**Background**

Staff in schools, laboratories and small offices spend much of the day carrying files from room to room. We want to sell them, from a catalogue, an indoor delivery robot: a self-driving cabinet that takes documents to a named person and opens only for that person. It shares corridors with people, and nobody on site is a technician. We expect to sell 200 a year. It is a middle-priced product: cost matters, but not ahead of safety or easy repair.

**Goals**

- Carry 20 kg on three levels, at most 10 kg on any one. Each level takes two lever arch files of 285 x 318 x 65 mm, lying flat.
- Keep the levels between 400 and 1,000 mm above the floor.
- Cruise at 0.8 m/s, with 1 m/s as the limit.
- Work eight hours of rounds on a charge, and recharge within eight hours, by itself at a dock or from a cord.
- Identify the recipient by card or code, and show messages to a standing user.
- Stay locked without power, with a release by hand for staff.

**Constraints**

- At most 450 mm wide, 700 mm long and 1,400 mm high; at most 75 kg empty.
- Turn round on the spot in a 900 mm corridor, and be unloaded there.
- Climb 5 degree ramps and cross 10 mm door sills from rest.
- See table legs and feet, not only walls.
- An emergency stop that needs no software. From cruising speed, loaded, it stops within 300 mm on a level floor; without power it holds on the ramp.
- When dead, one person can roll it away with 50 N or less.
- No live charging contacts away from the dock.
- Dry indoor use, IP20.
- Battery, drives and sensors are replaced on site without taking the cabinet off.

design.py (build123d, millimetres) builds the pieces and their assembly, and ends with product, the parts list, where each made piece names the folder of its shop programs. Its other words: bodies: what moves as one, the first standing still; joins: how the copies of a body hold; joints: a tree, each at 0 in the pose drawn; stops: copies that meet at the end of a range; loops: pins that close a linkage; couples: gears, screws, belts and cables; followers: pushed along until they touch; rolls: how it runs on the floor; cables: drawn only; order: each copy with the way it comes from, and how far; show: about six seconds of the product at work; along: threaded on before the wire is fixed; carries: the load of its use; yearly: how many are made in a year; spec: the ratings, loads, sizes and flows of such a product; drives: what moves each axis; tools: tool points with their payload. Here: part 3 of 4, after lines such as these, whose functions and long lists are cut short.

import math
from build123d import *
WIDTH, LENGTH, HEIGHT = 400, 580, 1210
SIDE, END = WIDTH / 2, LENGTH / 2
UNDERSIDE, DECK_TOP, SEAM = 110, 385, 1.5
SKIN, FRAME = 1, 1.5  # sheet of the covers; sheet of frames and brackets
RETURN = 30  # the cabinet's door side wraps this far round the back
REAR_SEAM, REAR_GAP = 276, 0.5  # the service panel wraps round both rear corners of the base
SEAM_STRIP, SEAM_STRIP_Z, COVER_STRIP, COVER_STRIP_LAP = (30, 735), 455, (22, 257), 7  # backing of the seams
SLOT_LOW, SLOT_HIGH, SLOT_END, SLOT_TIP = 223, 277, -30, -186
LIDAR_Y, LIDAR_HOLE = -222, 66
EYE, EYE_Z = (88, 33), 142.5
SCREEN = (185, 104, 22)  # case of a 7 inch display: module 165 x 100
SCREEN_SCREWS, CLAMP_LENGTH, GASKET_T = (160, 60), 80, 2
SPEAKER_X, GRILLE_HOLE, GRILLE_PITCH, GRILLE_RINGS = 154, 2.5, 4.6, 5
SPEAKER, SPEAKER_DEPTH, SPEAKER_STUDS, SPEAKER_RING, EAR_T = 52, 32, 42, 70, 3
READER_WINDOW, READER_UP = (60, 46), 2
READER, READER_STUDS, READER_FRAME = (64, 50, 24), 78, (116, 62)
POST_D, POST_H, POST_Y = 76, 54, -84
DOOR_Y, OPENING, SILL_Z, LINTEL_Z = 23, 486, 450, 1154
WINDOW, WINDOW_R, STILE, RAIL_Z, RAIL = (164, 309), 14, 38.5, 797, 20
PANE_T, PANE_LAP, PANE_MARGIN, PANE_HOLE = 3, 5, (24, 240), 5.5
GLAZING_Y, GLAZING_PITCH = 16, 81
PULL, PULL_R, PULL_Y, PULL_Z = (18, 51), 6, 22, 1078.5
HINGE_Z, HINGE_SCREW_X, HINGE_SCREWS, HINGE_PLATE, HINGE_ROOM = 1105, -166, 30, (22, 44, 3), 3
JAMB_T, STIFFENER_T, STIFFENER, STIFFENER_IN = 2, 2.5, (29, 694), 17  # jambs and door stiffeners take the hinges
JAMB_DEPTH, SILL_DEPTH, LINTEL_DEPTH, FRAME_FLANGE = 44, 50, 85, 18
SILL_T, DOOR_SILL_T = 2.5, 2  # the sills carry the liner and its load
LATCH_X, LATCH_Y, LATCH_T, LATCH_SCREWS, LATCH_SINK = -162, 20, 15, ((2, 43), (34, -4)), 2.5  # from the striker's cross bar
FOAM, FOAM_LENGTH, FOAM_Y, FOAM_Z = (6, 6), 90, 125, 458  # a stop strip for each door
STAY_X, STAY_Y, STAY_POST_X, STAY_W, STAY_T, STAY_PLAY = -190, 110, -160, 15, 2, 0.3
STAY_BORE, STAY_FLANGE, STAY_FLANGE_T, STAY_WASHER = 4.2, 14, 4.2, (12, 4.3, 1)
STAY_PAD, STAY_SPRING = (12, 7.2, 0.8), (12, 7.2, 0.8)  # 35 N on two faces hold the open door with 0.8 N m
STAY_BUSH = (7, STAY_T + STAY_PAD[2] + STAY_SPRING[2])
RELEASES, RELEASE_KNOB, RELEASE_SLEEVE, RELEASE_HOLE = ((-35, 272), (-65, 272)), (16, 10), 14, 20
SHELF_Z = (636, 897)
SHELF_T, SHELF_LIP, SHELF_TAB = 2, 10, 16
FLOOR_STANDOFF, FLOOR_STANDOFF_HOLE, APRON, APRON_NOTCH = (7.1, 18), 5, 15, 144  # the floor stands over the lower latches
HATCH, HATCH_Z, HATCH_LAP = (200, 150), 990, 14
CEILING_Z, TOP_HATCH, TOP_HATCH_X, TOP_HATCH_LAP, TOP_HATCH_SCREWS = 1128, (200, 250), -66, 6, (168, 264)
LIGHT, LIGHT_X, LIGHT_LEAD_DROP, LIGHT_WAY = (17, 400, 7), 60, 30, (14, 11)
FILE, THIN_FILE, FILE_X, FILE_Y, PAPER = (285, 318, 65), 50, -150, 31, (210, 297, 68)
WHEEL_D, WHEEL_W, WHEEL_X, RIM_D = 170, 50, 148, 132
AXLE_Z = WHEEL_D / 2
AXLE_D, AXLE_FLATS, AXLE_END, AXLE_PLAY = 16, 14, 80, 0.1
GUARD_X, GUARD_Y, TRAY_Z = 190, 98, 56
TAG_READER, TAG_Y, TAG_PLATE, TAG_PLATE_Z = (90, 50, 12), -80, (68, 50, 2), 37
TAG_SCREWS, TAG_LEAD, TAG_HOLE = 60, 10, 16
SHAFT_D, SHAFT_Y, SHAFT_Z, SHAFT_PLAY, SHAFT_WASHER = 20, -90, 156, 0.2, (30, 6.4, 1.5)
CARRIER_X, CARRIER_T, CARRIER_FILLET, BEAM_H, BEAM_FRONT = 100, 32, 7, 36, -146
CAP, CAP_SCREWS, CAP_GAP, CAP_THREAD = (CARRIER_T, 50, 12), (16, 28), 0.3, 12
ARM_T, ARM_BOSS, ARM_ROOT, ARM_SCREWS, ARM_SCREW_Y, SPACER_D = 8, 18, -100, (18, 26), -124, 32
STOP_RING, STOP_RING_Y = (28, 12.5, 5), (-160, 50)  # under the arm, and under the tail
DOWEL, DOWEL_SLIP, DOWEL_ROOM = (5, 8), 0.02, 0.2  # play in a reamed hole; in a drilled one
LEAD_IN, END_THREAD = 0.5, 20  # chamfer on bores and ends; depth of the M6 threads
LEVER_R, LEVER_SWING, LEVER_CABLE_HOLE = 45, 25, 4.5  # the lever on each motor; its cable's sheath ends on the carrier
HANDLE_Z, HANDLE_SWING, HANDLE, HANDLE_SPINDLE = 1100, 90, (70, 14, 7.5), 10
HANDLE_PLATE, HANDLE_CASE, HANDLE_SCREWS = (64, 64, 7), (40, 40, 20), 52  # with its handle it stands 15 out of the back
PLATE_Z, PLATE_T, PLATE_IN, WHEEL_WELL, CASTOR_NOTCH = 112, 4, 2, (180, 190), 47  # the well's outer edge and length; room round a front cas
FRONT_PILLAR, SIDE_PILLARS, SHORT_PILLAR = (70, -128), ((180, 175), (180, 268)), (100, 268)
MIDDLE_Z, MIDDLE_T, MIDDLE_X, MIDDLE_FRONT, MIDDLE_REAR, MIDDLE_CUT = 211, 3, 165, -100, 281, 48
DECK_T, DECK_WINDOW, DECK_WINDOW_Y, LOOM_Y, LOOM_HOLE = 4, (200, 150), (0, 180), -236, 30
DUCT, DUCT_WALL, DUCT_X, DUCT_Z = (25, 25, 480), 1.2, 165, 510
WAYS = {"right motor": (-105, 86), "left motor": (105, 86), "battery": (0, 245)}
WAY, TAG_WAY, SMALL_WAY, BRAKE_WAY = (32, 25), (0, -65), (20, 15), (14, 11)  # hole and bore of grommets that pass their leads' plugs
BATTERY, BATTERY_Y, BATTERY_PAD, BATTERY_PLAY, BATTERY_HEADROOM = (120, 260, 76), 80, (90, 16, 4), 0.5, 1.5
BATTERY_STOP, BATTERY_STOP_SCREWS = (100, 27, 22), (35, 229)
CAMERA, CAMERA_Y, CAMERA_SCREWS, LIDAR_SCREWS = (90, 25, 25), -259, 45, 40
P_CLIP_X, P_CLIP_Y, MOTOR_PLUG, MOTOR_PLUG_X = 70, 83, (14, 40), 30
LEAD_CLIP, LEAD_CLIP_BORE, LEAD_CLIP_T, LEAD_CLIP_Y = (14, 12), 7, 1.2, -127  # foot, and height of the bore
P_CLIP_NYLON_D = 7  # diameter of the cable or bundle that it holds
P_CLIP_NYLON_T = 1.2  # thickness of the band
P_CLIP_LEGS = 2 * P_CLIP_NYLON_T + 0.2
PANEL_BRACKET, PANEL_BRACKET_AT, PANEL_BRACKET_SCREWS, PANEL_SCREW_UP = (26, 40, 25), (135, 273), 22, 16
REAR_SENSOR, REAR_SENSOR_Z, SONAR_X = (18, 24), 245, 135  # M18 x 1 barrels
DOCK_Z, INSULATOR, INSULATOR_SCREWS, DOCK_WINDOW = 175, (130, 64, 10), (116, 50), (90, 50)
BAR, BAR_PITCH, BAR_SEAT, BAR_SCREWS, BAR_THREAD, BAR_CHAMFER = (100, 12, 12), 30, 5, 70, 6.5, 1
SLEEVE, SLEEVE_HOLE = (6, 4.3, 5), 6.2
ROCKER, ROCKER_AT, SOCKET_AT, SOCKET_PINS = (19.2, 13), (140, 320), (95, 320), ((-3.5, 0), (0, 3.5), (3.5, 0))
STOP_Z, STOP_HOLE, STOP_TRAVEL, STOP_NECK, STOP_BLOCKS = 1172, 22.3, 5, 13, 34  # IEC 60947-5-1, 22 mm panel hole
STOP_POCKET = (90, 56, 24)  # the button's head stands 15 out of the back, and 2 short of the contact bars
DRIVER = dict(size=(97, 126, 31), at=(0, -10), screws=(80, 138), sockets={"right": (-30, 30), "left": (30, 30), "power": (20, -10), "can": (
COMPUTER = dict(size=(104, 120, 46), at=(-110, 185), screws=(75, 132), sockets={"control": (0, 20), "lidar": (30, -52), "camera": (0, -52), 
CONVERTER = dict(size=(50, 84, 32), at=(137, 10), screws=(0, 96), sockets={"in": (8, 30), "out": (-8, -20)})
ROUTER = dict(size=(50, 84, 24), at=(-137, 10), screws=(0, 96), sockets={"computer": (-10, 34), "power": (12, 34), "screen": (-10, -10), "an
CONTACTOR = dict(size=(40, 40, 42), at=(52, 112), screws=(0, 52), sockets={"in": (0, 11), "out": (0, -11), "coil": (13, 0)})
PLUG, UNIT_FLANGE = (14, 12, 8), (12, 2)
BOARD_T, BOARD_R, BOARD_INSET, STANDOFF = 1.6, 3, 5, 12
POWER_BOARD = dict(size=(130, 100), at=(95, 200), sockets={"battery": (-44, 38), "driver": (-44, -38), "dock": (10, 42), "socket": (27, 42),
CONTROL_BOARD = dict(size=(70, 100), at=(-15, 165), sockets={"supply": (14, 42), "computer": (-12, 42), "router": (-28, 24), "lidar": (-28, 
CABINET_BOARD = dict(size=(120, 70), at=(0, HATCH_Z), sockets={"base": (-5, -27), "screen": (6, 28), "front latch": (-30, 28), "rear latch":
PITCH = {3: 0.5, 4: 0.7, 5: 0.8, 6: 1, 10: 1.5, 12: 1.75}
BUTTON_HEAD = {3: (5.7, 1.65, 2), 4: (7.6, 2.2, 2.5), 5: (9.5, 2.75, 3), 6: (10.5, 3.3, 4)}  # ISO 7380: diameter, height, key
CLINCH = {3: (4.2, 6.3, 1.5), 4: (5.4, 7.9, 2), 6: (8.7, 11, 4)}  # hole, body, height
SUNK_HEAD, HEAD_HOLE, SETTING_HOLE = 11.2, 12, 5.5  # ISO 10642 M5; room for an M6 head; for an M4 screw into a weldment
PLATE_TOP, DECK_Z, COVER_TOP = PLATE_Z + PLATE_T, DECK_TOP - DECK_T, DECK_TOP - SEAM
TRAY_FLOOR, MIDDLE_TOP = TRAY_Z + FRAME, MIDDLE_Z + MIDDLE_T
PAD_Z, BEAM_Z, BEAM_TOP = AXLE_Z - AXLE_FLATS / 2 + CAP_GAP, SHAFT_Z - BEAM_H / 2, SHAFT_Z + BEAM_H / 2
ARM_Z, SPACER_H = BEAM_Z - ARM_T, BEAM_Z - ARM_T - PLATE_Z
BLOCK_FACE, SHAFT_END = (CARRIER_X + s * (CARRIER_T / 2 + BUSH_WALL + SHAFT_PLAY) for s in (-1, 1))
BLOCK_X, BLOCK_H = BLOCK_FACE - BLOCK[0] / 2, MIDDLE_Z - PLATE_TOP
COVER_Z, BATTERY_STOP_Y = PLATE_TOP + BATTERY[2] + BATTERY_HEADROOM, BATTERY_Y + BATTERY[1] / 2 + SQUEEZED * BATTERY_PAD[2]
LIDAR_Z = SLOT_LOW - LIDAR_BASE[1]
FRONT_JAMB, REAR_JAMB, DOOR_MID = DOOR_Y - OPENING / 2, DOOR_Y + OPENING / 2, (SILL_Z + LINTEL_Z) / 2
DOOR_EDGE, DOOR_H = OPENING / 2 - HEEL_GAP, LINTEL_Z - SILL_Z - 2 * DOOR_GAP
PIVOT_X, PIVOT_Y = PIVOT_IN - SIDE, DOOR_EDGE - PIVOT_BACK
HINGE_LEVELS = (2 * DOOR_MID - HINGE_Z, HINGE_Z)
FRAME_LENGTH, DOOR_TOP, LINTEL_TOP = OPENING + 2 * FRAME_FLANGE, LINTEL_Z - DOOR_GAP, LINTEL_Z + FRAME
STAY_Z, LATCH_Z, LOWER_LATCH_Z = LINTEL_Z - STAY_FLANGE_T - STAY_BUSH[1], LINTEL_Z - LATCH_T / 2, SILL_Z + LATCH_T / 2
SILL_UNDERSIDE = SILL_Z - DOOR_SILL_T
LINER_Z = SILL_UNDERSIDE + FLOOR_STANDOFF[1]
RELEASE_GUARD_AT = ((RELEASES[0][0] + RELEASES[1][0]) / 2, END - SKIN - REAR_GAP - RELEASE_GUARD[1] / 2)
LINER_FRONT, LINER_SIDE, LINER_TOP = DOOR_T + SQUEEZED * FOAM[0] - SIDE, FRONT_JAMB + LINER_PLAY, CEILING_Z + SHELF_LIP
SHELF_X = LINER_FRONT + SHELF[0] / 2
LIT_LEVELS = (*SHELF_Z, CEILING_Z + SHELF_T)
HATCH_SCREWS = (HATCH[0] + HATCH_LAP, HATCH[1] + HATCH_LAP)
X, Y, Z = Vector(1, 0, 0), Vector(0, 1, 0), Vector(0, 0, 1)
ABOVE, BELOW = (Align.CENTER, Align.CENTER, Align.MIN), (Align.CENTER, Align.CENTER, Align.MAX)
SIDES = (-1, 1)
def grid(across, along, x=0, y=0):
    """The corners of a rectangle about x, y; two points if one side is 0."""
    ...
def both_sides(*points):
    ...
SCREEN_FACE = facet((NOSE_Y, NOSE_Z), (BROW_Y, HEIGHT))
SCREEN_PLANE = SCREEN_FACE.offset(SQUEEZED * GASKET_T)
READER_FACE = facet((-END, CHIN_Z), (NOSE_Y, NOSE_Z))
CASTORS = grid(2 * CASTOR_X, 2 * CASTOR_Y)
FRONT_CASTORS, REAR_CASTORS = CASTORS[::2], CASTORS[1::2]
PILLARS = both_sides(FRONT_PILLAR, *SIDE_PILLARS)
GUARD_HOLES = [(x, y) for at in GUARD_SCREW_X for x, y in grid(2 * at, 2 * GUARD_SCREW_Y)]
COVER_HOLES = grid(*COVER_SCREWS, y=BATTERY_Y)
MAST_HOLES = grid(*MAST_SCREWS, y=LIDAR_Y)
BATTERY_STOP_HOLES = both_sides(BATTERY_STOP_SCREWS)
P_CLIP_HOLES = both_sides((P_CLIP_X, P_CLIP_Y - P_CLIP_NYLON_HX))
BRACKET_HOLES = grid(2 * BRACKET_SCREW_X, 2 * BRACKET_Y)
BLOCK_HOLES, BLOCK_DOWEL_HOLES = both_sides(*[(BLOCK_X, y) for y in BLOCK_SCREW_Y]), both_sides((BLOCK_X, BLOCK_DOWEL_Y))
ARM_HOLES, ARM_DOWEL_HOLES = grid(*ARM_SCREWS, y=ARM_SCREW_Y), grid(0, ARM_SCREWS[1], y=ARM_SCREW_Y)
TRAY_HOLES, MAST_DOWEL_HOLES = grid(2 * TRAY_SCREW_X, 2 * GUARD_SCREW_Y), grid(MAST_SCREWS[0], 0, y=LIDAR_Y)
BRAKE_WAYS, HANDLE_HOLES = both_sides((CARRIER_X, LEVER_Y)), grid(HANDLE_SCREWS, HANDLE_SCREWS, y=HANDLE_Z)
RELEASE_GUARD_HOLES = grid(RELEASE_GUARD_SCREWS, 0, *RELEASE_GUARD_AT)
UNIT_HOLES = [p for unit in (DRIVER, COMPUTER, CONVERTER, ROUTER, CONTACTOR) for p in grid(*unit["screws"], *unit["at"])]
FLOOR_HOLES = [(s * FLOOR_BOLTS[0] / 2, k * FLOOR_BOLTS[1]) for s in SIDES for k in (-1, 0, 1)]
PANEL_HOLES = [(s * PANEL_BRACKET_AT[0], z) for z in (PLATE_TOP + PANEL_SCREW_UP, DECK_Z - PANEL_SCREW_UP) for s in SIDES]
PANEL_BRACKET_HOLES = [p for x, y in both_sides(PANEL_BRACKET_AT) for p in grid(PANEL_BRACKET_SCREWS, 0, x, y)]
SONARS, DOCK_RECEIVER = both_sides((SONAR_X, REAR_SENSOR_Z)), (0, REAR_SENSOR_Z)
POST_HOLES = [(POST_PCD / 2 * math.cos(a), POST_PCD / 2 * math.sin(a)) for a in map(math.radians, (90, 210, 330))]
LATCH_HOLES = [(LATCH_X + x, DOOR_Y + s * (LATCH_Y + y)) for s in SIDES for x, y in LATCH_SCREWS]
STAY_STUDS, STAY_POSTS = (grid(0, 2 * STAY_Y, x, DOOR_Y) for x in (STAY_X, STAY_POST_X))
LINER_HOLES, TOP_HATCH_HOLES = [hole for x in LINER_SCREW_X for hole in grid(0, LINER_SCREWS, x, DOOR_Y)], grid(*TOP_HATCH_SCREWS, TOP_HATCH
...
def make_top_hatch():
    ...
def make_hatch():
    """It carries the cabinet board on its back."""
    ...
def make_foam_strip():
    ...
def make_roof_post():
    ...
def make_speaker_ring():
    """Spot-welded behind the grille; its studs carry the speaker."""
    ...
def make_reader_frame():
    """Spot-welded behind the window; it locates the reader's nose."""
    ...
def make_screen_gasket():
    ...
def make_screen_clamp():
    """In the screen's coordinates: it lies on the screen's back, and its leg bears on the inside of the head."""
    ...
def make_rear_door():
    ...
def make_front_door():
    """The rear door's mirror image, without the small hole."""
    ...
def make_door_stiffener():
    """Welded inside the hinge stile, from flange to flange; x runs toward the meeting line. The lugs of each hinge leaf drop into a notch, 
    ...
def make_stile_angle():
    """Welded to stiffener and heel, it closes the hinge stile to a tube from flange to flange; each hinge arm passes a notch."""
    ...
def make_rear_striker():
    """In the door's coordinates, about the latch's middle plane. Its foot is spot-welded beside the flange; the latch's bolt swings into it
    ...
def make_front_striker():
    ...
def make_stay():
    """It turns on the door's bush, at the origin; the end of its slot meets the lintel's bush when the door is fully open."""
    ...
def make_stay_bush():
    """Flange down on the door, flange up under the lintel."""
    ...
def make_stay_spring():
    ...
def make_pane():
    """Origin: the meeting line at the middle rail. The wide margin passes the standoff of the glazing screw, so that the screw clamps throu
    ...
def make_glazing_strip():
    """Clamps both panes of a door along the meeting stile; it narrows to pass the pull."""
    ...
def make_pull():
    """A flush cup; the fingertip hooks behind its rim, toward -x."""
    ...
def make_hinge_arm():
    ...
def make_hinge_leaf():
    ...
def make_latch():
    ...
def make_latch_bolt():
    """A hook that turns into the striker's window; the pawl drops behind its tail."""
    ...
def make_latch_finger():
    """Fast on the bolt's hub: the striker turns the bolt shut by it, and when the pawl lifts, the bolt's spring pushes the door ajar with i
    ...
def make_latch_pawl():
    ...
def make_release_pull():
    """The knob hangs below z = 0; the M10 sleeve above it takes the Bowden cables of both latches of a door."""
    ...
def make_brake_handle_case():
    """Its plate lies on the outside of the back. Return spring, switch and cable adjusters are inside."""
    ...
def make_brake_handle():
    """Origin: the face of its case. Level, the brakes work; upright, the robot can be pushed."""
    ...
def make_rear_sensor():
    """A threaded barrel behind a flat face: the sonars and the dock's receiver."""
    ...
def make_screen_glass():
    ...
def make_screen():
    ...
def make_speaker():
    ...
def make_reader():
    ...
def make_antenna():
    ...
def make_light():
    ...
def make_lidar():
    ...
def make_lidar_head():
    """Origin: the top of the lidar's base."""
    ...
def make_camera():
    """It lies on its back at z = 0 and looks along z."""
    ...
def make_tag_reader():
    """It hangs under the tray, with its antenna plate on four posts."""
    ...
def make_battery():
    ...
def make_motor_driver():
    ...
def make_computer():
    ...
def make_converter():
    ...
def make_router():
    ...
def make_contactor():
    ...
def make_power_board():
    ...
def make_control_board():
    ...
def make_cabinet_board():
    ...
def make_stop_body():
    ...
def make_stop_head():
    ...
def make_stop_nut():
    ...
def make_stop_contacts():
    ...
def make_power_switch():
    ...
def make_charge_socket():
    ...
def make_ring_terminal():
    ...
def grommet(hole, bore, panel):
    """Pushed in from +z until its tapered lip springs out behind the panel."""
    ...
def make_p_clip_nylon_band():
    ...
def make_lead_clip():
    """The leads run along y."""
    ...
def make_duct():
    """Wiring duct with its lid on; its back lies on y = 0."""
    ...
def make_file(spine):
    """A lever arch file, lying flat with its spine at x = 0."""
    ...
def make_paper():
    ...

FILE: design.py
# ---------------------------------------------------------------- standard fasteners


def button_screw(d, length):
    head, height, key = BUTTON_HEAD[d]
    with BuildPart() as screw:
        with BuildSketch(Plane.XZ):
            with BuildLine():
                Polyline((0.75 * key, height), (0, height), (0, -length), (0.4 * d, -length), (d / 2, 0.1 * d - length), (d / 2, 0), (head / 2, 0), (head / 2, 0.15 * height))
                RadiusArc((head / 2, 0.15 * height), (0.75 * key, height), -0.6 * head)
            make_face()
        revolve(axis=Axis.Z)
        with BuildSketch(Plane.XY.offset(height)):
            RegularPolygon(key / 2, 6, major_radius=False)
        extrude(amount=-0.6 * height, mode=Mode.SUBTRACT)
    return screw.part


def make_post_screw():
    """ISO 7380-2 M6 x 20."""
    with BuildPart() as screw:
        add(button_screw(6, 20))
        Cylinder(13.6 / 2, 1.2, align=ABOVE)
    return screw.part


def make_dowel():
    with BuildPart() as pin:
        Cylinder(DOWEL[0] / 2, DOWEL[1], align=ABOVE)
        chamfer(pin.edges().filter_by(GeomType.CIRCLE), LEAD_IN)
    return pin.part


def make_cap_screw():
    """ISO 10642 M5 x 20."""
    with BuildPart() as screw:
        Cone(5 / 2, SUNK_HEAD / 2, (SUNK_HEAD - 5) / 2, align=BELOW)
        Cylinder(5 / 2, 20, align=BELOW)
        with BuildSketch():
            RegularPolygon(3 / 2, 6, major_radius=False)
        extrude(amount=-1.9, mode=Mode.SUBTRACT)
    return screw.part


def nut(d, flats, height, collar=0):
    with BuildPart() as part:
        with BuildSketch():
            RegularPolygon(flats / 2, 6, major_radius=False)
        extrude(amount=height)
        Cylinder(0.45 * flats, height + collar, align=ABOVE)
        Hole(d / 2)
    return part.part


def clinch_nut(d):
    hole, body, height = CLINCH[d]
    with BuildPart() as part:
        Cylinder(body / 2, height, align=ABOVE)
        Cylinder(hole / 2, 0.9, align=BELOW)
        Hole(d / 2)
    return part.part


def clinch_stud(d, length):
    with BuildPart() as stud:
        Cylinder(d / 2, length, align=ABOVE)
        chamfer(stud.edges().group_by(Axis.Z)[-1], 0.12 * d)
    return stud.part


# ---------------------------------------------------------------- places


def at(point, way=Z, x=None):
    """A place whose z axis points along way."""
    return Plane(point, x_dir=x or (Y if abs(Vector(way).X) > 0.9 else X), z_dir=way).location


def level(points, z, way=Z):
    return [at((x, y, z), way) for x, y in points]


def upright(points, y, way):
    return [at((x, y, z), way) for x, z in points]


def inside(face, points, depth):
    """Places behind a facet of the head, pointing into it."""
    return [face.location * at((x, y, -depth), -Z) for x, y in points]


HALVES = [Rot(0, 0, 180), Rot(0, 0, 0)]  # -x side, +x side
CARRIERS = [Pos(s * CARRIER_X, 0, 0) for s in SIDES]
MOTORS = [half * at((WHEEL_X, 0, AXLE_Z), X) for half in HALVES]
LEVER_WAY = -Y.rotate(Axis.X, LEVER_SWING / 2)
LEVERS = [at((s * WHEEL_X, 0, AXLE_Z), s * X, LEVER_WAY) for s in SIDES]
SWIVELS = [Pos(x, y, PLATE_Z) * HALVES[y < 0] for x, y in CASTORS]
DOORS = Pos(-SIDE, DOOR_Y, 0)
HINGES = [Pos(PIVOT_X, DOOR_Y + s * PIVOT_Y, z) * Rot(180 * (s > 0), 0, 0) for s in SIDES for z in HINGE_LEVELS]
LATCHES = [Pos(LATCH_X, DOOR_Y + s * LATCH_Y, z) * Rot(180 * (s < 0), 0, 0) for z in (LATCH_Z, LOWER_LATCH_Z) for s in SIDES]
LOWER_STRIKER = DOORS * Pos(0, 0, LOWER_LATCH_Z) * Rot(180, 0, 0)
SPEAKERS = [SCREEN_FACE.location * Pos(s * SPEAKER_X, 0, -SKIN) for s in SIDES]
READER_PLACE = READER_FACE.location * Pos(0, READER_UP, -SKIN)
SPEAKER_HOLES = [p for s in SIDES for p in grid(SPEAKER_STUDS, SPEAKER_STUDS, s * SPEAKER_X)]
READER_HOLES = grid(READER_STUDS, 0, y=READER_UP)
BOARD_Z = MIDDLE_Z + STANDOFF
HATCH_FACE = LINER_SIDE + 2 * SKIN
CABINET_BOARD_PLACE = at((0, HATCH_FACE - STANDOFF, HATCH_Z), -Y)
CABINET_BOARD_HOLES = board_holes(CABINET_BOARD, *CABINET_BOARD["at"])
PANEL_Y, PANEL_IN = END, END - SKIN
BAR_Y = PANEL_Y + INSULATOR[2] - BAR_SEAT
TERMINALS = grid(0, BAR_PITCH, BAR_SCREWS / 2, DOCK_Z)
STOP_Y = END - STOP_POCKET[2]
STOP_PLACE = at((0, STOP_Y, STOP_Z), Y)
HANDLE_PLACE = at((0, END, HANDLE_Z), Y)
P_CLIP_Z = PLATE_Z - P_CLIP_NYLON_T - P_CLIP_NYLON_D / 2
MOTOR_LOOP = Vector(0, P_CLIP_Y, P_CLIP_Z - AXLE_Z)  # from the axle to the clip
BRAKE_Z, LEAD_CLIP_X = sum(STATOR_WEB), LINTEL_DEPTH - SIDE - LEAD_CLIP[0]

if __name__ == "__main__":
    m3x6, m4x6, m4x8, m4x10, m4x16, m4x20, m5x12, m6x12, m6x20 = (button_screw(*size) for size in ((3, 6), (4, 6), (4, 8), (4, 10), (4, 16), (4, 20), (5, 12), (6, 12), (6, 20)))
    clinch3, clinch4, clinch6, nut3, lock_nut4 = clinch_nut(3), clinch_nut(4), clinch_nut(6), nut(3, 5.5, 2.4), nut(4, 7, 3.2, 1.8)
    guard, front_striker, rear_striker = make_wheel_guard(), make_front_striker(), make_rear_striker()
    deck_post, short_post, bracket, cap_screw = make_deck_post(), make_short_post(), make_cover_bracket(), make_cap_screw()
    jamb, shelf, pane, strip, pull, foam = make_jamb(), make_shelf(), make_pane(), make_glazing_strip(), make_pull(), make_foam_strip()
    bearing, stud, standoff, file = make_motor_bearing(), clinch_stud(3, 8), ring(CLINCH[3][0], 3, STANDOFF), make_file(FILE[2])
    dowel = make_dowel()

    def each(piece, places):
        return [place * piece for place in places]

    assembly = Compound(children=[
        Location() * make_bottom_plate(),  # Bottom plate-1
        Location() * make_drive_tray(),  # Drive tray-1
        *each(dowel, level(BLOCK_DOWEL_HOLES, PLATE_Z) + level(MAST_DOWEL_HOLES, PLATE_TOP - DOWEL[1])),  # Plate dowel
        *each(m4x6, level(TRAY_HOLES, PLATE_Z - FRAME, -Z)),  # Tray screw
        *each(guard, HALVES),  # Wheel guard

        *each(m4x6, level(GUARD_HOLES, PLATE_Z - FRAME, -Z)),  # Guard screw
        Pos(0, TAG_Y, TRAY_Z) * make_tag_reader(),  # Tag reader-1
        *each(m4x8, level(grid(TAG_SCREWS, 0, y=TAG_Y), TRAY_FLOOR)),  # Tag reader screw
        Pos(*TAG_WAY, PLATE_Z) * grommet(*SMALL_WAY, PLATE_T),  # Small grommet-1
        *each(make_p_clip_nylon_band(), [at((s * P_CLIP_X, P_CLIP_Y, PLATE_Z), -Z, -Y) for s in SIDES]),  # Motor lead clip
        *each(m4x6, level(P_CLIP_HOLES, PLATE_Z - P_CLIP_LEGS, -Z)),  # Clip screw

        *each(make_pivot_block(), level(both_sides((BLOCK_X, 0)), 0)),  # Pivot block
        *each(m6x20, level(BLOCK_HOLES, PLATE_Z, -Z)),  # Pivot block screw
        at((-SHAFT_END, SHAFT_Y, SHAFT_Z), X) * make_pivot_shaft(),  # Pivot shaft-1
        *each(ring(*SHAFT_WASHER), [at((s * SHAFT_END, SHAFT_Y, SHAFT_Z), s * X) for s in SIDES]),  # Shaft washer
        *each(m6x12, [at((s * (SHAFT_END + SHAFT_WASHER[2]), SHAFT_Y, SHAFT_Z), s * X) for s in SIDES]),  # Shaft screw
        *each(make_stop_ring(), level(both_sides(*[(CARRIER_X, y) for y in STOP_RING_Y]), PLATE_TOP)),  # Stop ring
        *each(make_wheel_carrier(), CARRIERS),  # Wheel carrier
        *each(make_bush(), [place * at((s * CARRIER_T / 2, SHAFT_Y, SHAFT_Z), s * X) for place in CARRIERS for s in SIDES]),  # Pivot bush
        *each(make_castor_arm(), [place * at((0, 0, ARM_Z + ARM_T / 2), s * Z, s * X) for s, place in zip(SIDES, CARRIERS)]),  # Castor arm
        *each(dowel, [place * hole for place in CARRIERS for hole in level(ARM_DOWEL_HOLES, BEAM_Z - DOWEL[1] / 2)]),  # Arm dowel
        *each(m6x20, [place * hole for place in CARRIERS for hole in level(ARM_HOLES, ARM_Z, -Z)]),  # Arm screw
        *each(make_axle_cap(), level(grid(2 * CARRIER_X, 0), AXLE_Z - AXLE_FLATS / 2, -Z)),  # Axle cap
        *each(cap_screw, [place * hole for place in CARRIERS for hole in level(grid(*CAP_SCREWS), AXLE_Z - AXLE_FLATS / 2 - CAP[2], -Z)]),  # Cap screw
        *each(make_motor_axle(), MOTORS),  # Motor axle
        *each(make_motor_stator(), MOTORS),  # Motor stator
        *each(make_motor_windings(), MOTORS),  # Motor windings
        *each(make_motor_encoder(), [m * Pos(0, 0, STATOR_WEB[0] - 3) for m in MOTORS]),  # Motor encoder
        *each(make_motor_brake(), [m * Pos(0, 0, BRAKE_Z) for m in MOTORS]),  # Motor brake
        *each(make_motor_brake_disc(), [m * Pos(0, 0, BRAKE_Z + BRAKE[2] + BRAKE_GAP) for m in MOTORS]),  # Motor brake disc
        *each(make_motor_brake_lever(), LEVERS),  # Motor brake lever
        *each(make_motor_plug(), [at(Vector(s * MOTOR_PLUG_X, 0, AXLE_Z) + MOTOR_LOOP / 2, MOTOR_LOOP.normalized()) for s in SIDES]),  # Motor plug
        *each(bearing, [m * Pos(0, 0, s * BEARING_Z - MOTOR_BEARING[2] / 2) for m in MOTORS for s in SIDES]),  # Motor bearing
        *each(make_motor_magnets(), [m * Pos(0, 0, -STATOR_W / 2) for m in MOTORS]),  # Motor magnets
        *each(make_motor_rim(), MOTORS),  # Motor rim
        *each(make_motor_cover(), MOTORS),  # Motor cover
        *each(make_tyre(), MOTORS),  # Tyre

        *each(make_castor_head(), SWIVELS),  # Castor head
        *each(make_castor_fork(), SWIVELS),  # Castor fork
        *each(make_castor_wheel(), [place * at(CASTOR_AXLE, X) for place in SWIVELS]),  # Castor wheel
        *each(make_castor_spacer(), level(FRONT_CASTORS, PLATE_Z)),  # Castor spacer
        *each(ring(24, 13, 2.5), level(FRONT_CASTORS, BEAM_Z) + level(REAR_CASTORS, PLATE_TOP)),  # Castor washer
        *each(nut(12, 18, 10.8, 3.6), level(FRONT_CASTORS, BEAM_Z + 2.5) + level(REAR_CASTORS, PLATE_TOP + 2.5)),  # Castor nut

        Pos(0, BATTERY_Y, PLATE_TOP) * make_battery(),  # Battery-1
        Pos(0, 0, PLATE_TOP) * make_battery_stop(),  # Battery stop-1
        at((0, BATTERY_STOP_Y, PLATE_TOP + BATTERY_STOP[2] - 2 - BATTERY_PAD[1] / 2), -Y) * make_battery_pad(),  # Battery pad-1
        *each(clinch4, level(BATTERY_STOP_HOLES, PLATE_TOP + FRAME)),  # Battery stop nut
        *each(m4x8, level(BATTERY_STOP_HOLES, PLATE_Z, -Z)),  # Battery stop screw
        Pos(0, BATTERY_Y, PLATE_TOP) * make_battery_guard(),  # Battery guard-1
        *each(m4x6, level(COVER_HOLES, PLATE_TOP + FRAME)),  # Battery screw
        Location() * make_sensor_bracket(),  # Sensor bracket-1
        Location() * make_sensor_lid(),  # Sensor lid-1
        *each(m4x8, level(MAST_HOLES, PLATE_Z - 2 * FRAME, -Z)),  # Sensor bracket screw
        Pos(0, LIDAR_Y, LIDAR_Z) * make_lidar(),  # Lidar-1
        Pos(0, LIDAR_Y, SLOT_LOW) * make_lidar_head(),  # Lidar head-1
        *each(m3x6, level(grid(LIDAR_SCREWS, 0, y=LIDAR_Y), LIDAR_Z - FRAME, -Z)),  # Lidar screw
        at((0, CAMERA_Y, EYE_Z), -Y) * make_camera(),  # Depth camera-1
        *each(m3x6, upright(grid(CAMERA_SCREWS, 0, y=EYE_Z), CAMERA_Y + FRAME, Y)),  # Camera screw

        *each(deck_post, level(PILLARS, PLATE_TOP)),  # Deck post
        *each(short_post, level(both_sides(SHORT_PILLAR), PLATE_TOP)),  # Short post
        *each(make_post_screw(), level(PILLARS + both_sides(SHORT_PILLAR), PLATE_Z, -Z)),  # Post screw
        Location() * make_middle_plate(),  # Middle plate-1
        *each(m5x12, level(BLOCK_HOLES, MIDDLE_TOP)),  # Block screw
        *each(m6x20, level(both_sides(SHORT_PILLAR), MIDDLE_TOP)),  # Middle plate screw
        *each(grommet(*WAY, MIDDLE_T), level(WAYS.values(), MIDDLE_Z)),  # Plate grommet
        *each(grommet(*BRAKE_WAY, MIDDLE_T), level(BRAKE_WAYS, MIDDLE_Z)),  # Brake cable grommet
        Pos(*DRIVER["at"], MIDDLE_TOP) * make_motor_driver(),  # Motor driver-1
        Pos(*COMPUTER["at"], MIDDLE_TOP) * make_computer(),  # Computer-1
        Pos(*CONVERTER["at"], MIDDLE_TOP) * make_converter(),  # Converter-1
        Pos(*ROUTER["at"], MIDDLE_TOP) * make_router(),  # Router-1
        Pos(*CONTACTOR["at"], MIDDLE_TOP) * make_contactor(),  # Contactor-1
        *each(m4x8, level(UNIT_HOLES, MIDDLE_TOP + UNIT_FLANGE[1])),  # Unit screw
        *each(clinch4, level(UNIT_HOLES, MIDDLE_Z, -Z)),  # Unit nut
        *each(standoff, level(STANDOFF_HOLES, MIDDLE_Z)),  # Standoff
        Pos(*POWER_BOARD["at"], BOARD_Z) * make_power_board(),  # Power board-1
        Pos(*CONTROL_BOARD["at"], BOARD_Z) * make_control_board(),  # Control board-1
        *each(m3x6, level(STANDOFF_HOLES, BOARD_Z + BOARD_T)),  # Board screw

        Location() * make_base_cover(),  # Base cover-1
        Location() * make_base_side(),  # Base side-1
        *each(make_cover_strip(), [at((s * (SIDE - SKIN), REAR_SEAM + COVER_STRIP_LAP - COVER_STRIP[0] / 2, (PLATE_TOP + DECK_Z) / 2), -s * X) for s in SIDES]),  # Cover strip
        Location() * make_slot_floor(),  # Slot floor-1
        Location() * make_slot_wall(),  # Slot wall-1
        Location() * make_slot_ceiling(),  # Slot ceiling-1
        *each(bracket, [Pos(x, y, PLATE_TOP) * HALVES[x > 0] for x, y in BRACKET_HOLES]),  # Cover bracket
        *each(clinch4, level(BRACKET_HOLES, PLATE_TOP + FRAME)),  # Bracket nut
        *each(m4x8, level(BRACKET_HOLES, PLATE_Z, -Z)),  # Cover screw
        at((0, SKIN - END, EYE_Z), Y) * make_camera_window(),  # Camera window-1
        Location() * make_deck(),  # Deck-1
        *each(m6x20, level(PILLARS, DECK_TOP)),  # Deck screw
        Pos(0, LOOM_Y, DECK_Z) * grommet(LOOM_HOLE, 24, DECK_T),  # Deck grommet-1
        *each(make_panel_bracket(), [at((x, y, z), way, way.Z * X) for z, way in ((PLATE_TOP, Z), (DECK_Z, -Z)) for x, y in both_sides(PANEL_BRACKET_AT)]),  # Panel bracket
        *each(clinch4, level(PANEL_BRACKET_HOLES, PLATE_TOP + FRAME) + level(PANEL_BRACKET_HOLES, DECK_Z - FRAME, -Z)),  # Panel bracket nut
        *each(m4x8, level(PANEL_BRACKET_HOLES, PLATE_Z, -Z) + level(PANEL_BRACKET_HOLES, DECK_TOP)),  # Panel bracket screw
        at((*RELEASE_GUARD_AT, DECK_Z), -Z, -X) * make_release_guard(),  # Release guard-1
        *each(clinch4, level(RELEASE_GUARD_HOLES, DECK_Z - SKIN, -Z)),  # Release guard nut
        *each(m4x8, level(RELEASE_GUARD_HOLES, DECK_TOP)),  # Release guard screw

        Location() * make_service_panel(),  # Service panel-1
        *each(clinch4, upright(PANEL_HOLES, PANEL_IN - FRAME, -Y)),  # Panel nut
        *each(m4x6, upright(PANEL_HOLES, PANEL_Y, Y)),  # Panel screw
        at((0, PANEL_Y, DOCK_Z), Y) * make_insulator(),  # Insulator-1
        *each(m4x10, upright(grid(*INSULATOR_SCREWS, y=DOCK_Z), PANEL_IN, -Y)),  # Insulator screw
        *each(make_contact_bar(), upright(grid(0, BAR_PITCH, y=DOCK_Z), BAR_Y, Y)),  # Contact bar
        *each(ring(*SLEEVE), upright(grid(BAR_SCREWS, BAR_PITCH, y=DOCK_Z), PANEL_Y, Y)),  # Bar sleeve
        *each(make_ring_terminal(), [at((x, PANEL_Y, z), -Y, -X) for x, z in TERMINALS]),  # Ring terminal
        *each(m4x10, upright([(-x, z) for x, z in TERMINALS], PANEL_Y, -Y) + upright(TERMINALS, PANEL_Y - 0.8, -Y)),  # Bar screw
        *each(make_power_switch(), upright([ROCKER_AT], PANEL_Y, Y)),  # Power switch
        *each(make_charge_socket(), upright([SOCKET_AT], PANEL_Y, Y)),  # Charge socket
        *each(nut(16, 19, 3), upright([SOCKET_AT], PANEL_IN, -Y)),  # Charge socket nut
        *each(make_rear_sensor(), upright(SONARS, PANEL_Y, Y)),  # Sonar
        *each(make_rear_sensor(), upright([DOCK_RECEIVER], PANEL_Y, Y)),  # Dock receiver
        *each(nut(REAR_SENSOR[0], 24, 4), upright([*SONARS, DOCK_RECEIVER], PANEL_IN, -Y)),  # Sensor nut

        Location() * make_cabinet_shell(),  # Cabinet shell-1
        Location() * make_cabinet_back(),  # Cabinet back-1
        *each(make_seam_strip(), [at((x, y, SEAM_STRIP_Z + SEAM_STRIP[1] / 2), way) for x, y, way in ((SIDE - SKIN, SLOT_END, -X), (RETURN - SIDE, END - SKIN, -Y))]),  # Seam strip
        STOP_PLACE * Pos(0, 0, -SKIN) * make_stop_pocket(),  # Stop pocket-1
        Location() * make_roof(),  # Roof-1
        Pos(0, 0, DECK_TOP) * make_cabinet_floor(),  # Cabinet floor-1
        *each(clinch6, level(FLOOR_HOLES, DECK_TOP + FRAME)),  # Cabinet nut
        *each(m6x12, level(FLOOR_HOLES, DECK_Z, -Z)),  # Cabinet bolt
        *each(make_release_pull(), level(RELEASES, DECK_TOP)),  # Release pull
        *each(nut(10, 16, 5), level(RELEASES, DECK_TOP + FRAME)),  # Release nut
        at((-SIDE, DOOR_Y, SILL_Z), -Z) * make_door_sill(),  # Door sill-1
        at((SIDE, DOOR_Y, SILL_UNDERSIDE + SILL_T), -Z, -X) * make_sill(),  # Sill-1
        *each(ring(FLOOR_STANDOFF[0], 4, FLOOR_STANDOFF[1]), level(FLOOR_STANDOFFS + LINER_HOLES[2:], SILL_UNDERSIDE)),  # Floor standoff
        *each(clinch4, level(LATCH_HOLES, SILL_UNDERSIDE, -Z)),  # Sill nut
        Pos(-SIDE, DOOR_Y, LINTEL_Z) * make_lintel(),  # Lintel-1
        *each(jamb, [at((-SIDE, DOOR_Y + s * OPENING / 2, DOOR_MID), s * Y) for s in SIDES]),  # Jamb
        *each(clinch4, upright(HINGE_HOLES, FRONT_JAMB - JAMB_T, -Y) + upright(HINGE_HOLES, REAR_JAMB + JAMB_T, Y)),  # Jamb nut
        *each(make_latch(), LATCHES),  # Latch
        *each(make_latch_bolt(), LATCHES),  # Latch bolt
        *each(make_latch_finger(), LATCHES),  # Latch finger
        *each(make_latch_pawl(), LATCHES),  # Latch pawl
        *each(m4x16, level(LATCH_HOLES, LINTEL_Z - LATCH_T + LATCH_SINK, -Z)),  # Lintel screw
        *each(m4x20, level(LATCH_HOLES, SILL_Z + LATCH_T - LATCH_SINK)),  # Sill screw
        *each(clinch4, level(STAY_POSTS + LATCH_HOLES, LINTEL_TOP)),  # Lintel nut
        Pos(LEAD_CLIP_X, LEAD_CLIP_Y, LINTEL_TOP) * make_lead_clip(),  # Lead clip-1

        SCREEN_FACE.location * make_screen_gasket(),  # Screen gasket-1
        SCREEN_PLANE.location * make_screen_glass(),  # Screen glass-1
        SCREEN_PLANE.location * make_screen(),  # Screen-1
        *each(make_screen_clamp(), [SCREEN_PLANE.location * half for half in HALVES]),  # Screen clamp
        *each(m3x6, inside(SCREEN_PLANE, grid(*SCREEN_SCREWS), SCREEN[2] + FRAME)),  # Screen screw
        *each(make_speaker_ring(), SPEAKERS),  # Speaker ring
        *each(make_speaker(), [place * Pos(0, 0, -FRAME) for place in SPEAKERS]),  # Speaker
        *each(stud, inside(SCREEN_FACE, SPEAKER_HOLES, SKIN)),  # Speaker stud
        *each(nut3, inside(SCREEN_FACE, SPEAKER_HOLES, SKIN + FRAME + EAR_T)),  # Speaker nut
        READER_PLACE * make_reader_frame(),  # Reader frame-1
        READER_PLACE * make_reader(),  # Reader-1
        *each(stud, inside(READER_FACE, READER_HOLES, SKIN)),  # Reader stud
        *each(nut3, inside(READER_FACE, READER_HOLES, SKIN + FRAME + EAR_T)),  # Reader nut
        Pos(DUCT_X, SKIN - END, DUCT_Z) * make_duct(),  # Wiring duct-1
        Pos(0, POST_Y, HEIGHT) * make_antenna(),  # Antenna-1
        at((0, POST_Y, HEIGHT - SKIN), -Z) * nut(12, 18, 6),  # Antenna nut-1
        Pos(0, POST_Y, HEIGHT) * make_roof_post(),  # Roof post-1
        *each(m4x10, level([(x, POST_Y + y) for x, y in POST_HOLES], HEIGHT - SKIN, -Z)),  # Roof post screw
        STOP_PLACE * make_stop_body(),  # Stop button-1
        STOP_PLACE * make_stop_head(),  # Stop button head-1
        at((0, STOP_Y - SKIN, STOP_Z), -Y) * make_stop_nut(),  # Stop button nut-1
        STOP_PLACE * make_stop_contacts(),  # Stop button contacts-1
        HANDLE_PLACE * make_brake_handle_case(),  # Brake handle case-1
        HANDLE_PLACE * Pos(0, 0, HANDLE_PLATE[2]) * make_brake_handle(),  # Brake handle-1
        *each(m4x6, upright(HANDLE_HOLES, END - SKIN, -Y)),  # Brake handle screw

        Location() * make_liner(),  # Liner-1
        Pos(SHELF_X, DOOR_Y, LINER_Z) * make_liner_floor(),  # Liner floor-1
        *each(m4x8, level(LINER_HOLES, LINER_Z + SHELF_T)),  # Liner screw
        *each(shelf, [at((SHELF_X, DOOR_Y, z), -Z) for z in SHELF_Z]),  # Shelf
        Pos(SHELF_X, DOOR_Y, CEILING_Z) * make_ceiling(),  # Ceiling-1
        *each(clinch3, level(TOP_HATCH_HOLES, CEILING_Z + SHELF_T)),  # Ceiling nut
        Pos(TOP_HATCH_X, DOOR_Y, CEILING_Z - SKIN) * make_top_hatch(),  # Top hatch-1
        *each(m3x6, level(TOP_HATCH_HOLES, CEILING_Z - SKIN, -Z)),  # Top hatch screw
        *each(make_light(), [Pos(LIGHT_X, DOOR_Y, z - SHELF_T) for z in LIT_LEVELS]),  # Light
        *each(grommet(*LIGHT_WAY, SKIN), upright([(LIGHT_X, z - LIGHT_LEAD_DROP) for z in LIT_LEVELS], LINER_SIDE, Y)),  # Light grommet
        at((0, LINER_SIDE + SKIN, HATCH_Z), Y) * make_hatch(),  # Hatch-1
        *each(m3x6, upright(grid(*HATCH_SCREWS, y=HATCH_Z), HATCH_FACE, Y)),  # Hatch screw
        *each(clinch3, upright(grid(*HATCH_SCREWS, y=HATCH_Z), LINER_SIDE, -Y)),  # Hatch nut
        *each(standoff, upright(CABINET_BOARD_HOLES, HATCH_FACE, -Y)),  # Hatch standoff
        CABINET_BOARD_PLACE * make_cabinet_board(),  # Cabinet board-1
        *each(m3x6, upright(CABINET_BOARD_HOLES, HATCH_FACE - STANDOFF - BOARD_T, -Y)),  # Cabinet board screw
        *each(foam, [at((LINER_FRONT, DOOR_Y + s * FOAM_Y, FOAM_Z), -X, Z) for s in SIDES]),  # Foam strip

        DOORS * make_front_door(),  # Front door-1
        DOORS * make_rear_door(),  # Rear door-1
        DOORS * Pos(0, 0, LATCH_Z) * front_striker,  # Front striker-1
        DOORS * Pos(0, 0, LATCH_Z) * rear_striker,  # Rear striker-1
        LOWER_STRIKER * rear_striker,  # Rear striker-2
        LOWER_STRIKER * front_striker,  # Front striker-2
        *each(make_door_stiffener(), [DOORS * at((SKIN, s * (DOOR_EDGE - STIFFENER_IN), DOOR_MID), X, -s * Y) for s in SIDES]),  # Door stiffener
        *each(make_stile_angle(), [DOORS * Pos(0, 0, DOOR_MID) * Rot(180 * (s < 0), 0, 0) for s in SIDES]),  # Stile angle
        *each(pane, [DOORS * at((SKIN + PANE_T / 2, 0, RAIL_Z), s * up * X, s * Y) for s in SIDES for up in SIDES]),  # Pane
        *each(strip, [DOORS * Pos(SKIN + PANE_T, 0, RAIL_Z) * Rot(180 * (s < 0), 0, 0) for s in SIDES]),  # Glazing strip
        *each(ring(CLINCH[3][0], 3, SKIN + PANE_T), [DOORS * at((2 * SKIN + PANE_T, y, z), -X) for y, z in grid(2 * GLAZING_Y, GLAZING_PITCH, y=RAIL_Z)]),  # Glazing nut
        *each(m3x6, [DOORS * at((0, y, z), -X) for y, z in grid(2 * GLAZING_Y, GLAZING_PITCH, y=RAIL_Z)]),  # Glazing screw
        *each(pull, [DOORS * at((0, s * PULL_Y, PULL_Z), X, s * Y) for s in SIDES]),  # Pull

        *each(make_hinge_arm(), HINGES),  # Hinge arm
        *each(make_hinge_leaf(), HINGES),  # Hinge leaf
        *each(m4x10, upright(HINGE_HOLES, FRONT_JAMB + HINGE_PLATE[2], Y) + upright(HINGE_HOLES, REAR_JAMB - HINGE_PLATE[2], -Y)),  # Hinge screw
        *each(make_stay(), level(STAY_STUDS, STAY_Z + STAY_BUSH[1] - STAY_T)),  # Stay
        *each(make_stay_bush(), level(STAY_STUDS, DOOR_TOP - SKIN, -Z) + level(STAY_POSTS, STAY_Z)),  # Stay bush
        *each(clinch_stud(4, 16), level(STAY_STUDS, DOOR_TOP, -Z)),  # Stay stud
        *each(lock_nut4, level(STAY_STUDS, DOOR_TOP - SKIN - STAY_BUSH[1] - STAY_FLANGE_T, -Z)),  # Stay nut
        *each(ring(*STAY_PAD), level(STAY_POSTS, STAY_Z + STAY_SPRING[2])),  # Stay pad
        *each(make_stay_spring(), level(STAY_POSTS, STAY_Z)),  # Stay spring
        *each(ring(*STAY_WASHER), level(STAY_POSTS, STAY_Z, -Z)),  # Stay washer
        *each(m4x16, level(STAY_POSTS, STAY_Z - STAY_WASHER[2], -Z)),  # Stay screw

        Pos(FILE_X, FILE_Y, LINER_Z + SHELF_T) * make_file(THIN_FILE),  # Brown file-1
        *each(file, [Pos(FILE_X, FILE_Y, z) for z in (LINER_Z + SHELF_T + THIN_FILE, SHELF_Z[0] + FILE[2], SHELF_Z[0] + 2 * FILE[2])]),  # Blue file
        Pos(FILE_X, FILE_Y, SHELF_Z[0]) * file,  # Grey file-1
        Pos(FILE_X, FILE_Y + 15, SHELF_Z[1]) * make_paper(),  # Paper-1
    ])


# ---------------------------------------------------------------- product

WHITE, GREY = "#f0f0f0 paint", "#2c2c2e paint"
STEEL, PLATE, SHEET_ALLOY, BAR_ALLOY = "steel DC01", "mild steel S235", "aluminium 5052-H32", "aluminium 6061-T6"
HANDS, ENDS = ("right", "left"), ("front", "rear")
CORNERS = [f"{end} {hand}" for hand in HANDS for end in ENDS]
LOCKS = [*ENDS, *[f"{end} lower" for end in ENDS]]
MOTOR_PARTS = ("Motor axle", "Motor stator", "Motor windings", "Motor encoder", "Motor brake", "Motor brake disc", "Motor brake lever", "Motor magnets", "Motor rim", "Motor cover", "Tyre")
HUB_MOTOR = "hub servo motor 170 x 50, 48 V 350 W, 15 pole pairs, 1024-line encoder, spring-applied brake 5 N m 48 V 4 W with hand release lever, IP65"
CASTOR = "swivel castor 75 x 28, stem M12 x 50, ball race, nylon wheel with polyurethane tread, 60 kg"
HINGE = "concealed gooseneck hinge, weld-on leaf"
LATCH = "rotary solenoid latch 12 V 1.5 A, locked without power, frees under 100 N, with ejector spring, pawl switch and Bowden override"
LIDAR = "lidar 905 nm, 25 m, with brushless scan motor, 12 V 3 W, Ethernet"
TOUCH_PANEL = "7 inch touch panel computer 12 V 12 W with cover glass and audio amplifier"
STOP_BUTTON = "latching mushroom stop switch for a 22 mm hole, head 40, two opening contacts 10 A"
BRAKE_HANDLE = "quarter-turn release handle for two Bowden cables, 20 mm of pull, with a return spring and an opening contact 60 V DC 1 A"
SOCKET = "aviation connector, 16 mm panel socket, 3 pins, 125 V, 7 A"


def made(material, finish, *names, **more):
    return {name: {"folder": name.lower().replace(" ", "_"), "material": material, "finish": finish, **more} for name in names}


def standard(size, *names, **more):
    return {name: {"bought": size, **more} for name in names}


def unit(name, material, finish, grams, threads=(), **more):
    return {"bought": name, "material": material, "finish": finish, "grams": grams, **({"threads": list(threads)} if threads else {}), **more}


def thread(d, points, start, end, male=False, pitch=None):
    return [{"male": male, "d": d, "pitch": pitch or PITCH[d], "from": [x, y, start], "to": [x, y, end]} for x, y in points]


def some(name, count, first=1):
    return [f"{name}-{k}" for k in range(first, first + count)]


def share(k, **counts):
    """The copies that belong to the kth of several like units."""
    return [copy for name, count in counts.items() for copy in some(name.replace("_", " "), count, k * count + 1)]


def pairs(kind, copies, *others):
    return [[copy, other, kind] for copy in copies for other in others]


def put(copies, way=None, travel=30, **more):
    return {"put": [copies] if isinstance(copies, str) else copies, **({"from": way, "travel": travel} if way is not None else {}), **more}


def group(name, *steps):
    return {"group": name, "steps": list(steps)}


ON_AXIS = [(0, 0)]
PIECES = {
    **made(STEEL, WHITE, "Base cover", "Base side", "Slot floor", "Slot wall", "Slot ceiling", "Cover bracket", "Cover strip", "Service panel"),
    **made(STEEL, WHITE, "Cabinet shell", "Cabinet back", "Roof", "Cabinet floor", "Sill", "Door sill", "Lintel", "Jamb", "Front door", "Rear door", "Glazing strip", "Door stiffener", "Stile angle", "Speaker ring", "Reader frame"),
    **made(STEEL, WHITE, "Seam strip", "Stop pocket", "Front striker", "Rear striker"),
    **made(STEEL, GREY, "Drive tray", "Wheel guard", "Battery guard", "Battery stop", "Sensor bracket", "Sensor lid", "Screen clamp", "Panel bracket", "Release guard"),
    **made(PLATE, GREY, "Bottom plate", "Castor arm"),
    **made(SHEET_ALLOY, WHITE, "Liner", "Liner floor", "Shelf", "Ceiling", "Hatch", "Top hatch"),
    **made(SHEET_ALLOY, "aluminium", "Middle plate", "Deck"),
    **made(BAR_ALLOY, "aluminium", "Pivot block", "Wheel carrier", "Axle cap", "Castor spacer", "Deck post", "Short post"),
    **made("hardened shaft steel", "ground steel", "Pivot shaft"),
    **made("rubber", "black rubber", "Stop ring"),
    **made("foam", "black foam", "Battery pad", "Screen gasket"),
    **made("stainless steel 304", "stainless steel", "Stay"),
    **made("brass C360", "brass", "Stay bush"),
    **made("acrylic", "#26262a plastic", "Camera window"),  # a smoked grade that passes infrared
    **made("PC", "clear", "Pane"),
    **made("PA12", "#3a3a3e plastic", "Pull"),
    **made("acetal (POM)", "#f2f2f2 plastic", "Roof post"),
    **made("acetal (POM)", "black plastic", "Insulator"),
    **made("brass C360", "nickel", "Contact bar"),
    **made("FR4", "green", "Power board", "Control board", "Cabinet board"),

    "Motor axle": unit(HUB_MOTOR, "steel C45", "steel", 160),
    "Motor stator": unit(HUB_MOTOR, "electrical steel M400-50A", "steel", 740),
    "Motor windings": unit(HUB_MOTOR, "copper", "copper", 340),
    "Motor encoder": unit(HUB_MOTOR, "FR4", "green plastic", 15),
    "Motor brake": unit(HUB_MOTOR, "steel", "zinc steel", 290),
    "Motor brake disc": unit(HUB_MOTOR, "steel", "steel", 55),
    "Motor brake lever": unit(HUB_MOTOR, "steel", "zinc steel", 30),
    "Motor plug": unit("sealed inline motor connector, 14 across, phases 15 A, with signal and brake pins", "PA6", "black plastic", 14),
    "Motor bearing": unit(HUB_MOTOR, "bearing steel 100Cr6", "steel", 40),
    "Motor magnets": unit(HUB_MOTOR, "steel", "nickel", 190),  # thirty NdFeB magnets on a steel ring
    "Motor rim": unit(HUB_MOTOR, "aluminium A380", "#1c1c1e paint", 900),
    "Motor cover": unit(HUB_MOTOR, "aluminium A380", "#1c1c1e paint", 220),
    "Tyre": unit(HUB_MOTOR, "rubber", "black rubber", 480),
    "Castor head": unit(CASTOR, PLATE, "black paint", 160, thread(12, ON_AXIS, 0, CASTOR_STEM, True)),
    "Castor fork": unit(CASTOR, PLATE, "black paint", 260),
    "Castor wheel": unit(CASTOR, "PA6", "black plastic", 120),
    "Pivot bush": unit("flanged composite bush 20 x 23 x 16.5, flange 30", "mild steel strip with sintered bronze and PTFE lining", "tin-plated steel", 15.8),
    "Shaft washer": unit("large or penny washer M6, 30 x 1.5, zinc steel", PLATE, "zinc steel", 7.9),
    "Brake handle case": unit(BRAKE_HANDLE, "PA6-GF30", "black plastic", 75, thread(4, grid(HANDLE_SCREWS, HANDLE_SCREWS), 0, HANDLE_PLATE[2] - 1)),
    "Brake handle": unit(BRAKE_HANDLE, "zinc", "yellow paint", 85),
    "Hinge arm": unit(HINGE, PLATE, WHITE, 49),
    "Hinge leaf": unit(HINGE, PLATE, WHITE, 24),
    "Latch": unit(LATCH, PLATE, "zinc steel", 130),  # coil, springs, switch and override lever are inside
    "Latch bolt": unit(LATCH, PLATE, "nickel", 7),
    "Latch finger": unit(LATCH, PLATE, "nickel", 2),
    "Latch pawl": unit(LATCH, PLATE, "nickel", 3),
    "Release pull": unit("twin Bowden release cable with pull knob and M10 bulkhead sleeve", "brass C360", "red plastic", 18, thread(10, ON_AXIS, 0, RELEASE_SLEEVE, True)),
    "Sonar": unit("ultrasonic range sensor 30 to 1500 mm, 60 degrees, M18 barrel, 12 V 0.3 W, RS-485", "PA6", "black plastic", 15, thread(REAR_SENSOR[0], ON_AXIS, 0, -REAR_SENSOR[1], True, 1)),
    "Dock receiver": unit("infrared docking receiver, three sectors, M18 barrel, 12 V 0.2 W, RS-485", "PC", "#301418 plastic", 12, thread(REAR_SENSOR[0], ON_AXIS, 0, -REAR_SENSOR[1], True, 1)),
    "Sensor nut": unit("thin panel nut M18 x 1, 24 across flats", "PA6", "black plastic", 1.2, thread(REAR_SENSOR[0], ON_AXIS, 0, 4, pitch=1)),
    "Battery": unit("lithium-ion battery pack 48 V 17.5 Ah, 35 A, with protection board and thermistor", "ABS", "#20446e plastic", 4400),
    "Motor driver": unit("two-axis servo driver 24-60 V, 2 x 15 A, 30 A peak, CAN, enable input and two brake outputs", BAR_ALLOY, "#303236 paint", 500),  # the full pack gives 54.6 V
    "Computer": unit("fanless navigation computer 12 V 25 W", BAR_ALLOY, "#303236 paint", 850),
    "Contactor": unit("sealed DC contactor, breaks 50 A at 100 V DC, coil 48 V 2 W", "PBT-GF30", "black plastic", 130),
    "Converter": unit("isolated DC converter 36-72 V to 12 V 10 A", BAR_ALLOY, "aluminium", 280),
    "Router": unit("Wi-Fi and mobile data router 12 V 4 W", BAR_ALLOY, "#303236 paint", 160),
    "Lidar": unit(LIDAR, "PC", "#101012 plastic", 130, thread(3, grid(LIDAR_SCREWS, 0), 0, 7)),
    "Lidar head": unit(LIDAR, "PC", "#101012 plastic", 60),
    "Depth camera": unit("depth camera 79 x 63 degrees, USB 5 V 2.5 W", BAR_ALLOY, "#202022 paint", 75, thread(3, grid(CAMERA_SCREWS, 0), 0, 7)),
    "Tag reader": unit("floor tag reader 13.56 MHz, 12 V 1 W, RS-485", "ABS", "#202022 plastic", 110, thread(4, grid(TAG_SCREWS, 0), 0, -8)),
    "Screen glass": unit(TOUCH_PANEL, "glass", "#141e48 plastic", 72),
    "Screen": unit(TOUCH_PANEL, BAR_ALLOY, "#303236 paint", 520, thread(3, grid(*SCREEN_SCREWS), -SCREEN[2], 7 - SCREEN[2])),
    "Speaker": unit("loudspeaker 52 x 52, 8 ohm 5 W", PLATE, "#b8a098 paint", 105),
    "Reader": unit("card and QR code reader, USB 5 V 1 W", "ABS", "#6e7276 plastic", 60),
    "Antenna": unit("Wi-Fi and mobile data dome antenna, stud M12", "ABS", "black plastic", 55, thread(12, ON_AXIS, 0, -12, True)),
    "Light": unit("LED bar with diffuser, warm white, 12 V 3 W, 400 long, self-adhesive", "PC", "#ffd9a0 plastic", 45),
    "Stop button": unit(STOP_BUTTON, "PA6", "yellow plastic", 14, thread(22, ON_AXIS, -STOP_NECK, -0.5, True, 1.5)),
    "Stop button head": unit(STOP_BUTTON, "PA6", "red plastic", 14),
    "Stop button nut": unit(STOP_BUTTON, "PA6", "grey plastic", 4, thread(22, ON_AXIS, 0, 6, pitch=1.5)),
    "Stop button contacts": unit(STOP_BUTTON, "PA6", "grey plastic", 28),
    "Charge socket": unit(SOCKET, "zinc", "nickel", 12, thread(16, ON_AXIS, 0, -9, True, 1)),
    "Charge socket nut": unit(SOCKET, "brass C360", "nickel", 2, thread(16, ON_AXIS, 0, 3, pitch=1)),
    "Wiring duct": unit("slotted wiring duct 25 x 25 with lid, self-adhesive, 480 long", "PVC", "grey plastic", 70),
    "Foam strip": unit("self-adhesive soft polyurethane foam tape 6 x 6, 4 kPa, 90 long", "foam", "light grey foam", 0.15),
    "Motor lead clip": unit("nylon P-clip 7 mm, 10 wide, M4, black", "PA6", "black plastic", 0.7),
    "Lead clip": unit("self-adhesive stand-off cable clip 7 mm, nylon", "PA6", "white plastic", 0.6),
    "Stay washer": unit("large or penny washer ISO7093 M4, 12 x 1, zinc steel", PLATE, "zinc steel", 0.8),
    "Stay pad": unit("nylon friction washer 7.2 x 12 x 0.8", "PA6", "white plastic", 0.1),
    "Stay spring": unit("wave spring washer 7.2 x 12 x 0.2, free height 1.5, 35 N at 0.8", "spring steel", "blackened steel", 0.1),
    "Post screw": unit("flanged button head screw ISO 7380-2 M6 x 20", "bolt steel 23MnB4", "blackened steel", 6, thread(6, ON_AXIS, 0, -20, True)),
    "Bar sleeve": unit("brass round spacer M4 x 5, plain, outside 6", "brass C360", "nickel", 0.6),  # the terminal is clamped through metal, and the acetal can't creep under it
    "Ring terminal": unit("crimp ring terminal M4, 1.5 mm2", "copper", "tin", 0.8),
    "Plate grommet": unit("push-in rubber grommet, hole 32, bore 25, panel 3", "rubber", "black rubber", 4),
    "Small grommet": unit("push-in rubber grommet, hole 20, bore 15, panel 4", "rubber", "black rubber", 2.4),
    "Brake cable grommet": unit("push-in rubber grommet, hole 14, bore 11, panel 3", "rubber", "black rubber", 1),
    "Deck grommet": unit("push-in rubber grommet, hole 30, bore 24, panel 4", "rubber", "black rubber", 3.6),
    "Light grommet": unit("push-in rubber grommet, hole 14, bore 11, panel 1", "rubber", "white rubber", 0.8),
    "Brown file": unit("lever arch file A4, narrow, full", "card", "#7a4634 paint", 2000, prop=True),
    "Blue file": unit("lever arch file A4, full", "card", "#4a6a9c paint", 2600, prop=True),
    "Grey file": unit("lever arch file A4, full", "card", "#77808e paint", 2600, prop=True),
    "Paper": unit("stack of A4 documents", "card", "#d4d6da paint", 3000, prop=True),

    # Medium thread locker goes only on screws that join metal to metal; those in or beside plastics (panes, lidar, tag reader, acetal, boards) and at terminals go in dry
    **standard("SWITCH rocker", "Power switch"),
    **standard("ISO7380 M3x6", "Lidar screw", "Camera screw", "Board screw", "Screen screw", "Cabinet board screw"),
    **standard("ISO7380 M3x6", "Hatch screw", "Top hatch screw", "Glazing screw", finish=WHITE),
    **standard("ISO7380 M4x6", "Guard screw", "Tray screw", "Clip screw", "Battery screw", "Brake handle screw"),
    **standard("ISO7380 M4x6", "Panel screw"),  # with pinned sockets, since the release pulls lie behind the panel
    **standard("ISO7380 M4x8", "Liner screw", finish=WHITE),
    **standard("ISO7380 M4x8", "Tag reader screw", "Unit screw", "Battery stop screw", "Panel bracket screw", "Release guard screw", "Sensor bracket screw"),
    **standard("ISO7380 M4x8", "Cover screw"),  # with pinned sockets, as on the panel
    **standard("ISO7380 M4x10", "Bar screw", "Insulator screw", "Roof post screw"),
    **standard("ISO7380 M4x10", "Hinge screw", finish=WHITE),
    **standard("ISO7380 M4x16", "Lintel screw", "Stay screw"),
    **standard("ISO7380 M4x20", "Sill screw"),
    **standard("ISO7380 M5x12", "Block screw"),
    **standard("ISO7380 M6x12", "Shaft screw", "Cabinet bolt"),
    **standard("ISO7380 M6x20", "Pivot block screw", "Arm screw", "Middle plate screw", "Deck screw"),
    **standard("ISO10642 M5x20", "Cap screw"),
    **standard("ISO2338 5x8", "Plate dowel", "Arm dowel"),
    **standard("ISO7089 M12", "Castor washer"),
    **standard("ISO10511 M4", "Stay nut"),
    **standard("ISO7040 M12", "Castor nut"),
    **standard("ISO4035 M10", "Release nut"),
    **standard("ISO4035 M12", "Antenna nut"),
    **standard("ISO4032 M3", "Speaker nut", "Reader nut"),
    **standard("CLINCH M3", "Hatch nut", "Ceiling nut"),
    **standard("CLINCH M4", "Bracket nut", "Panel nut", "Jamb nut", "Sill nut", "Lintel nut", "Unit nut", "Battery stop nut", "Panel bracket nut", "Release guard nut"),
    **standard("CLINCH M6", "Cabinet nut"),
    **standard("STUD M3x8", "Speaker stud", "Reader stud"),
    **standard("STUD M4x16", "Stay stud"),
    **standard("STANDOFF M3x12", "Standoff", "Hatch standoff"),
    **standard("STANDOFF M3x4", "Glazing nut"),
    **standard("STANDOFF M4x18", "Floor standoff"),
}

# The load, from the floor of the cabinet up
FILES = ["Brown file-1", "Blue file-1", "Grey file-1", "Blue file-2", "Blue file-3", "Paper-1"]
UNDER_FILES = ["Liner floor-1", "Brown file-1", "Shelf-1", "Grey file-1", "Blue file-2", "Shelf-2"]
PANS = ["Liner floor-1", *some("Shelf", 2), "Ceiling-1"]
DOOR_COPIES = [f"{end.capitalize()} door-1" for end in ENDS]
STRIKERS = ["Front striker-1", "Rear striker-1", "Rear striker-2", "Front striker-2"]  # as the latches come
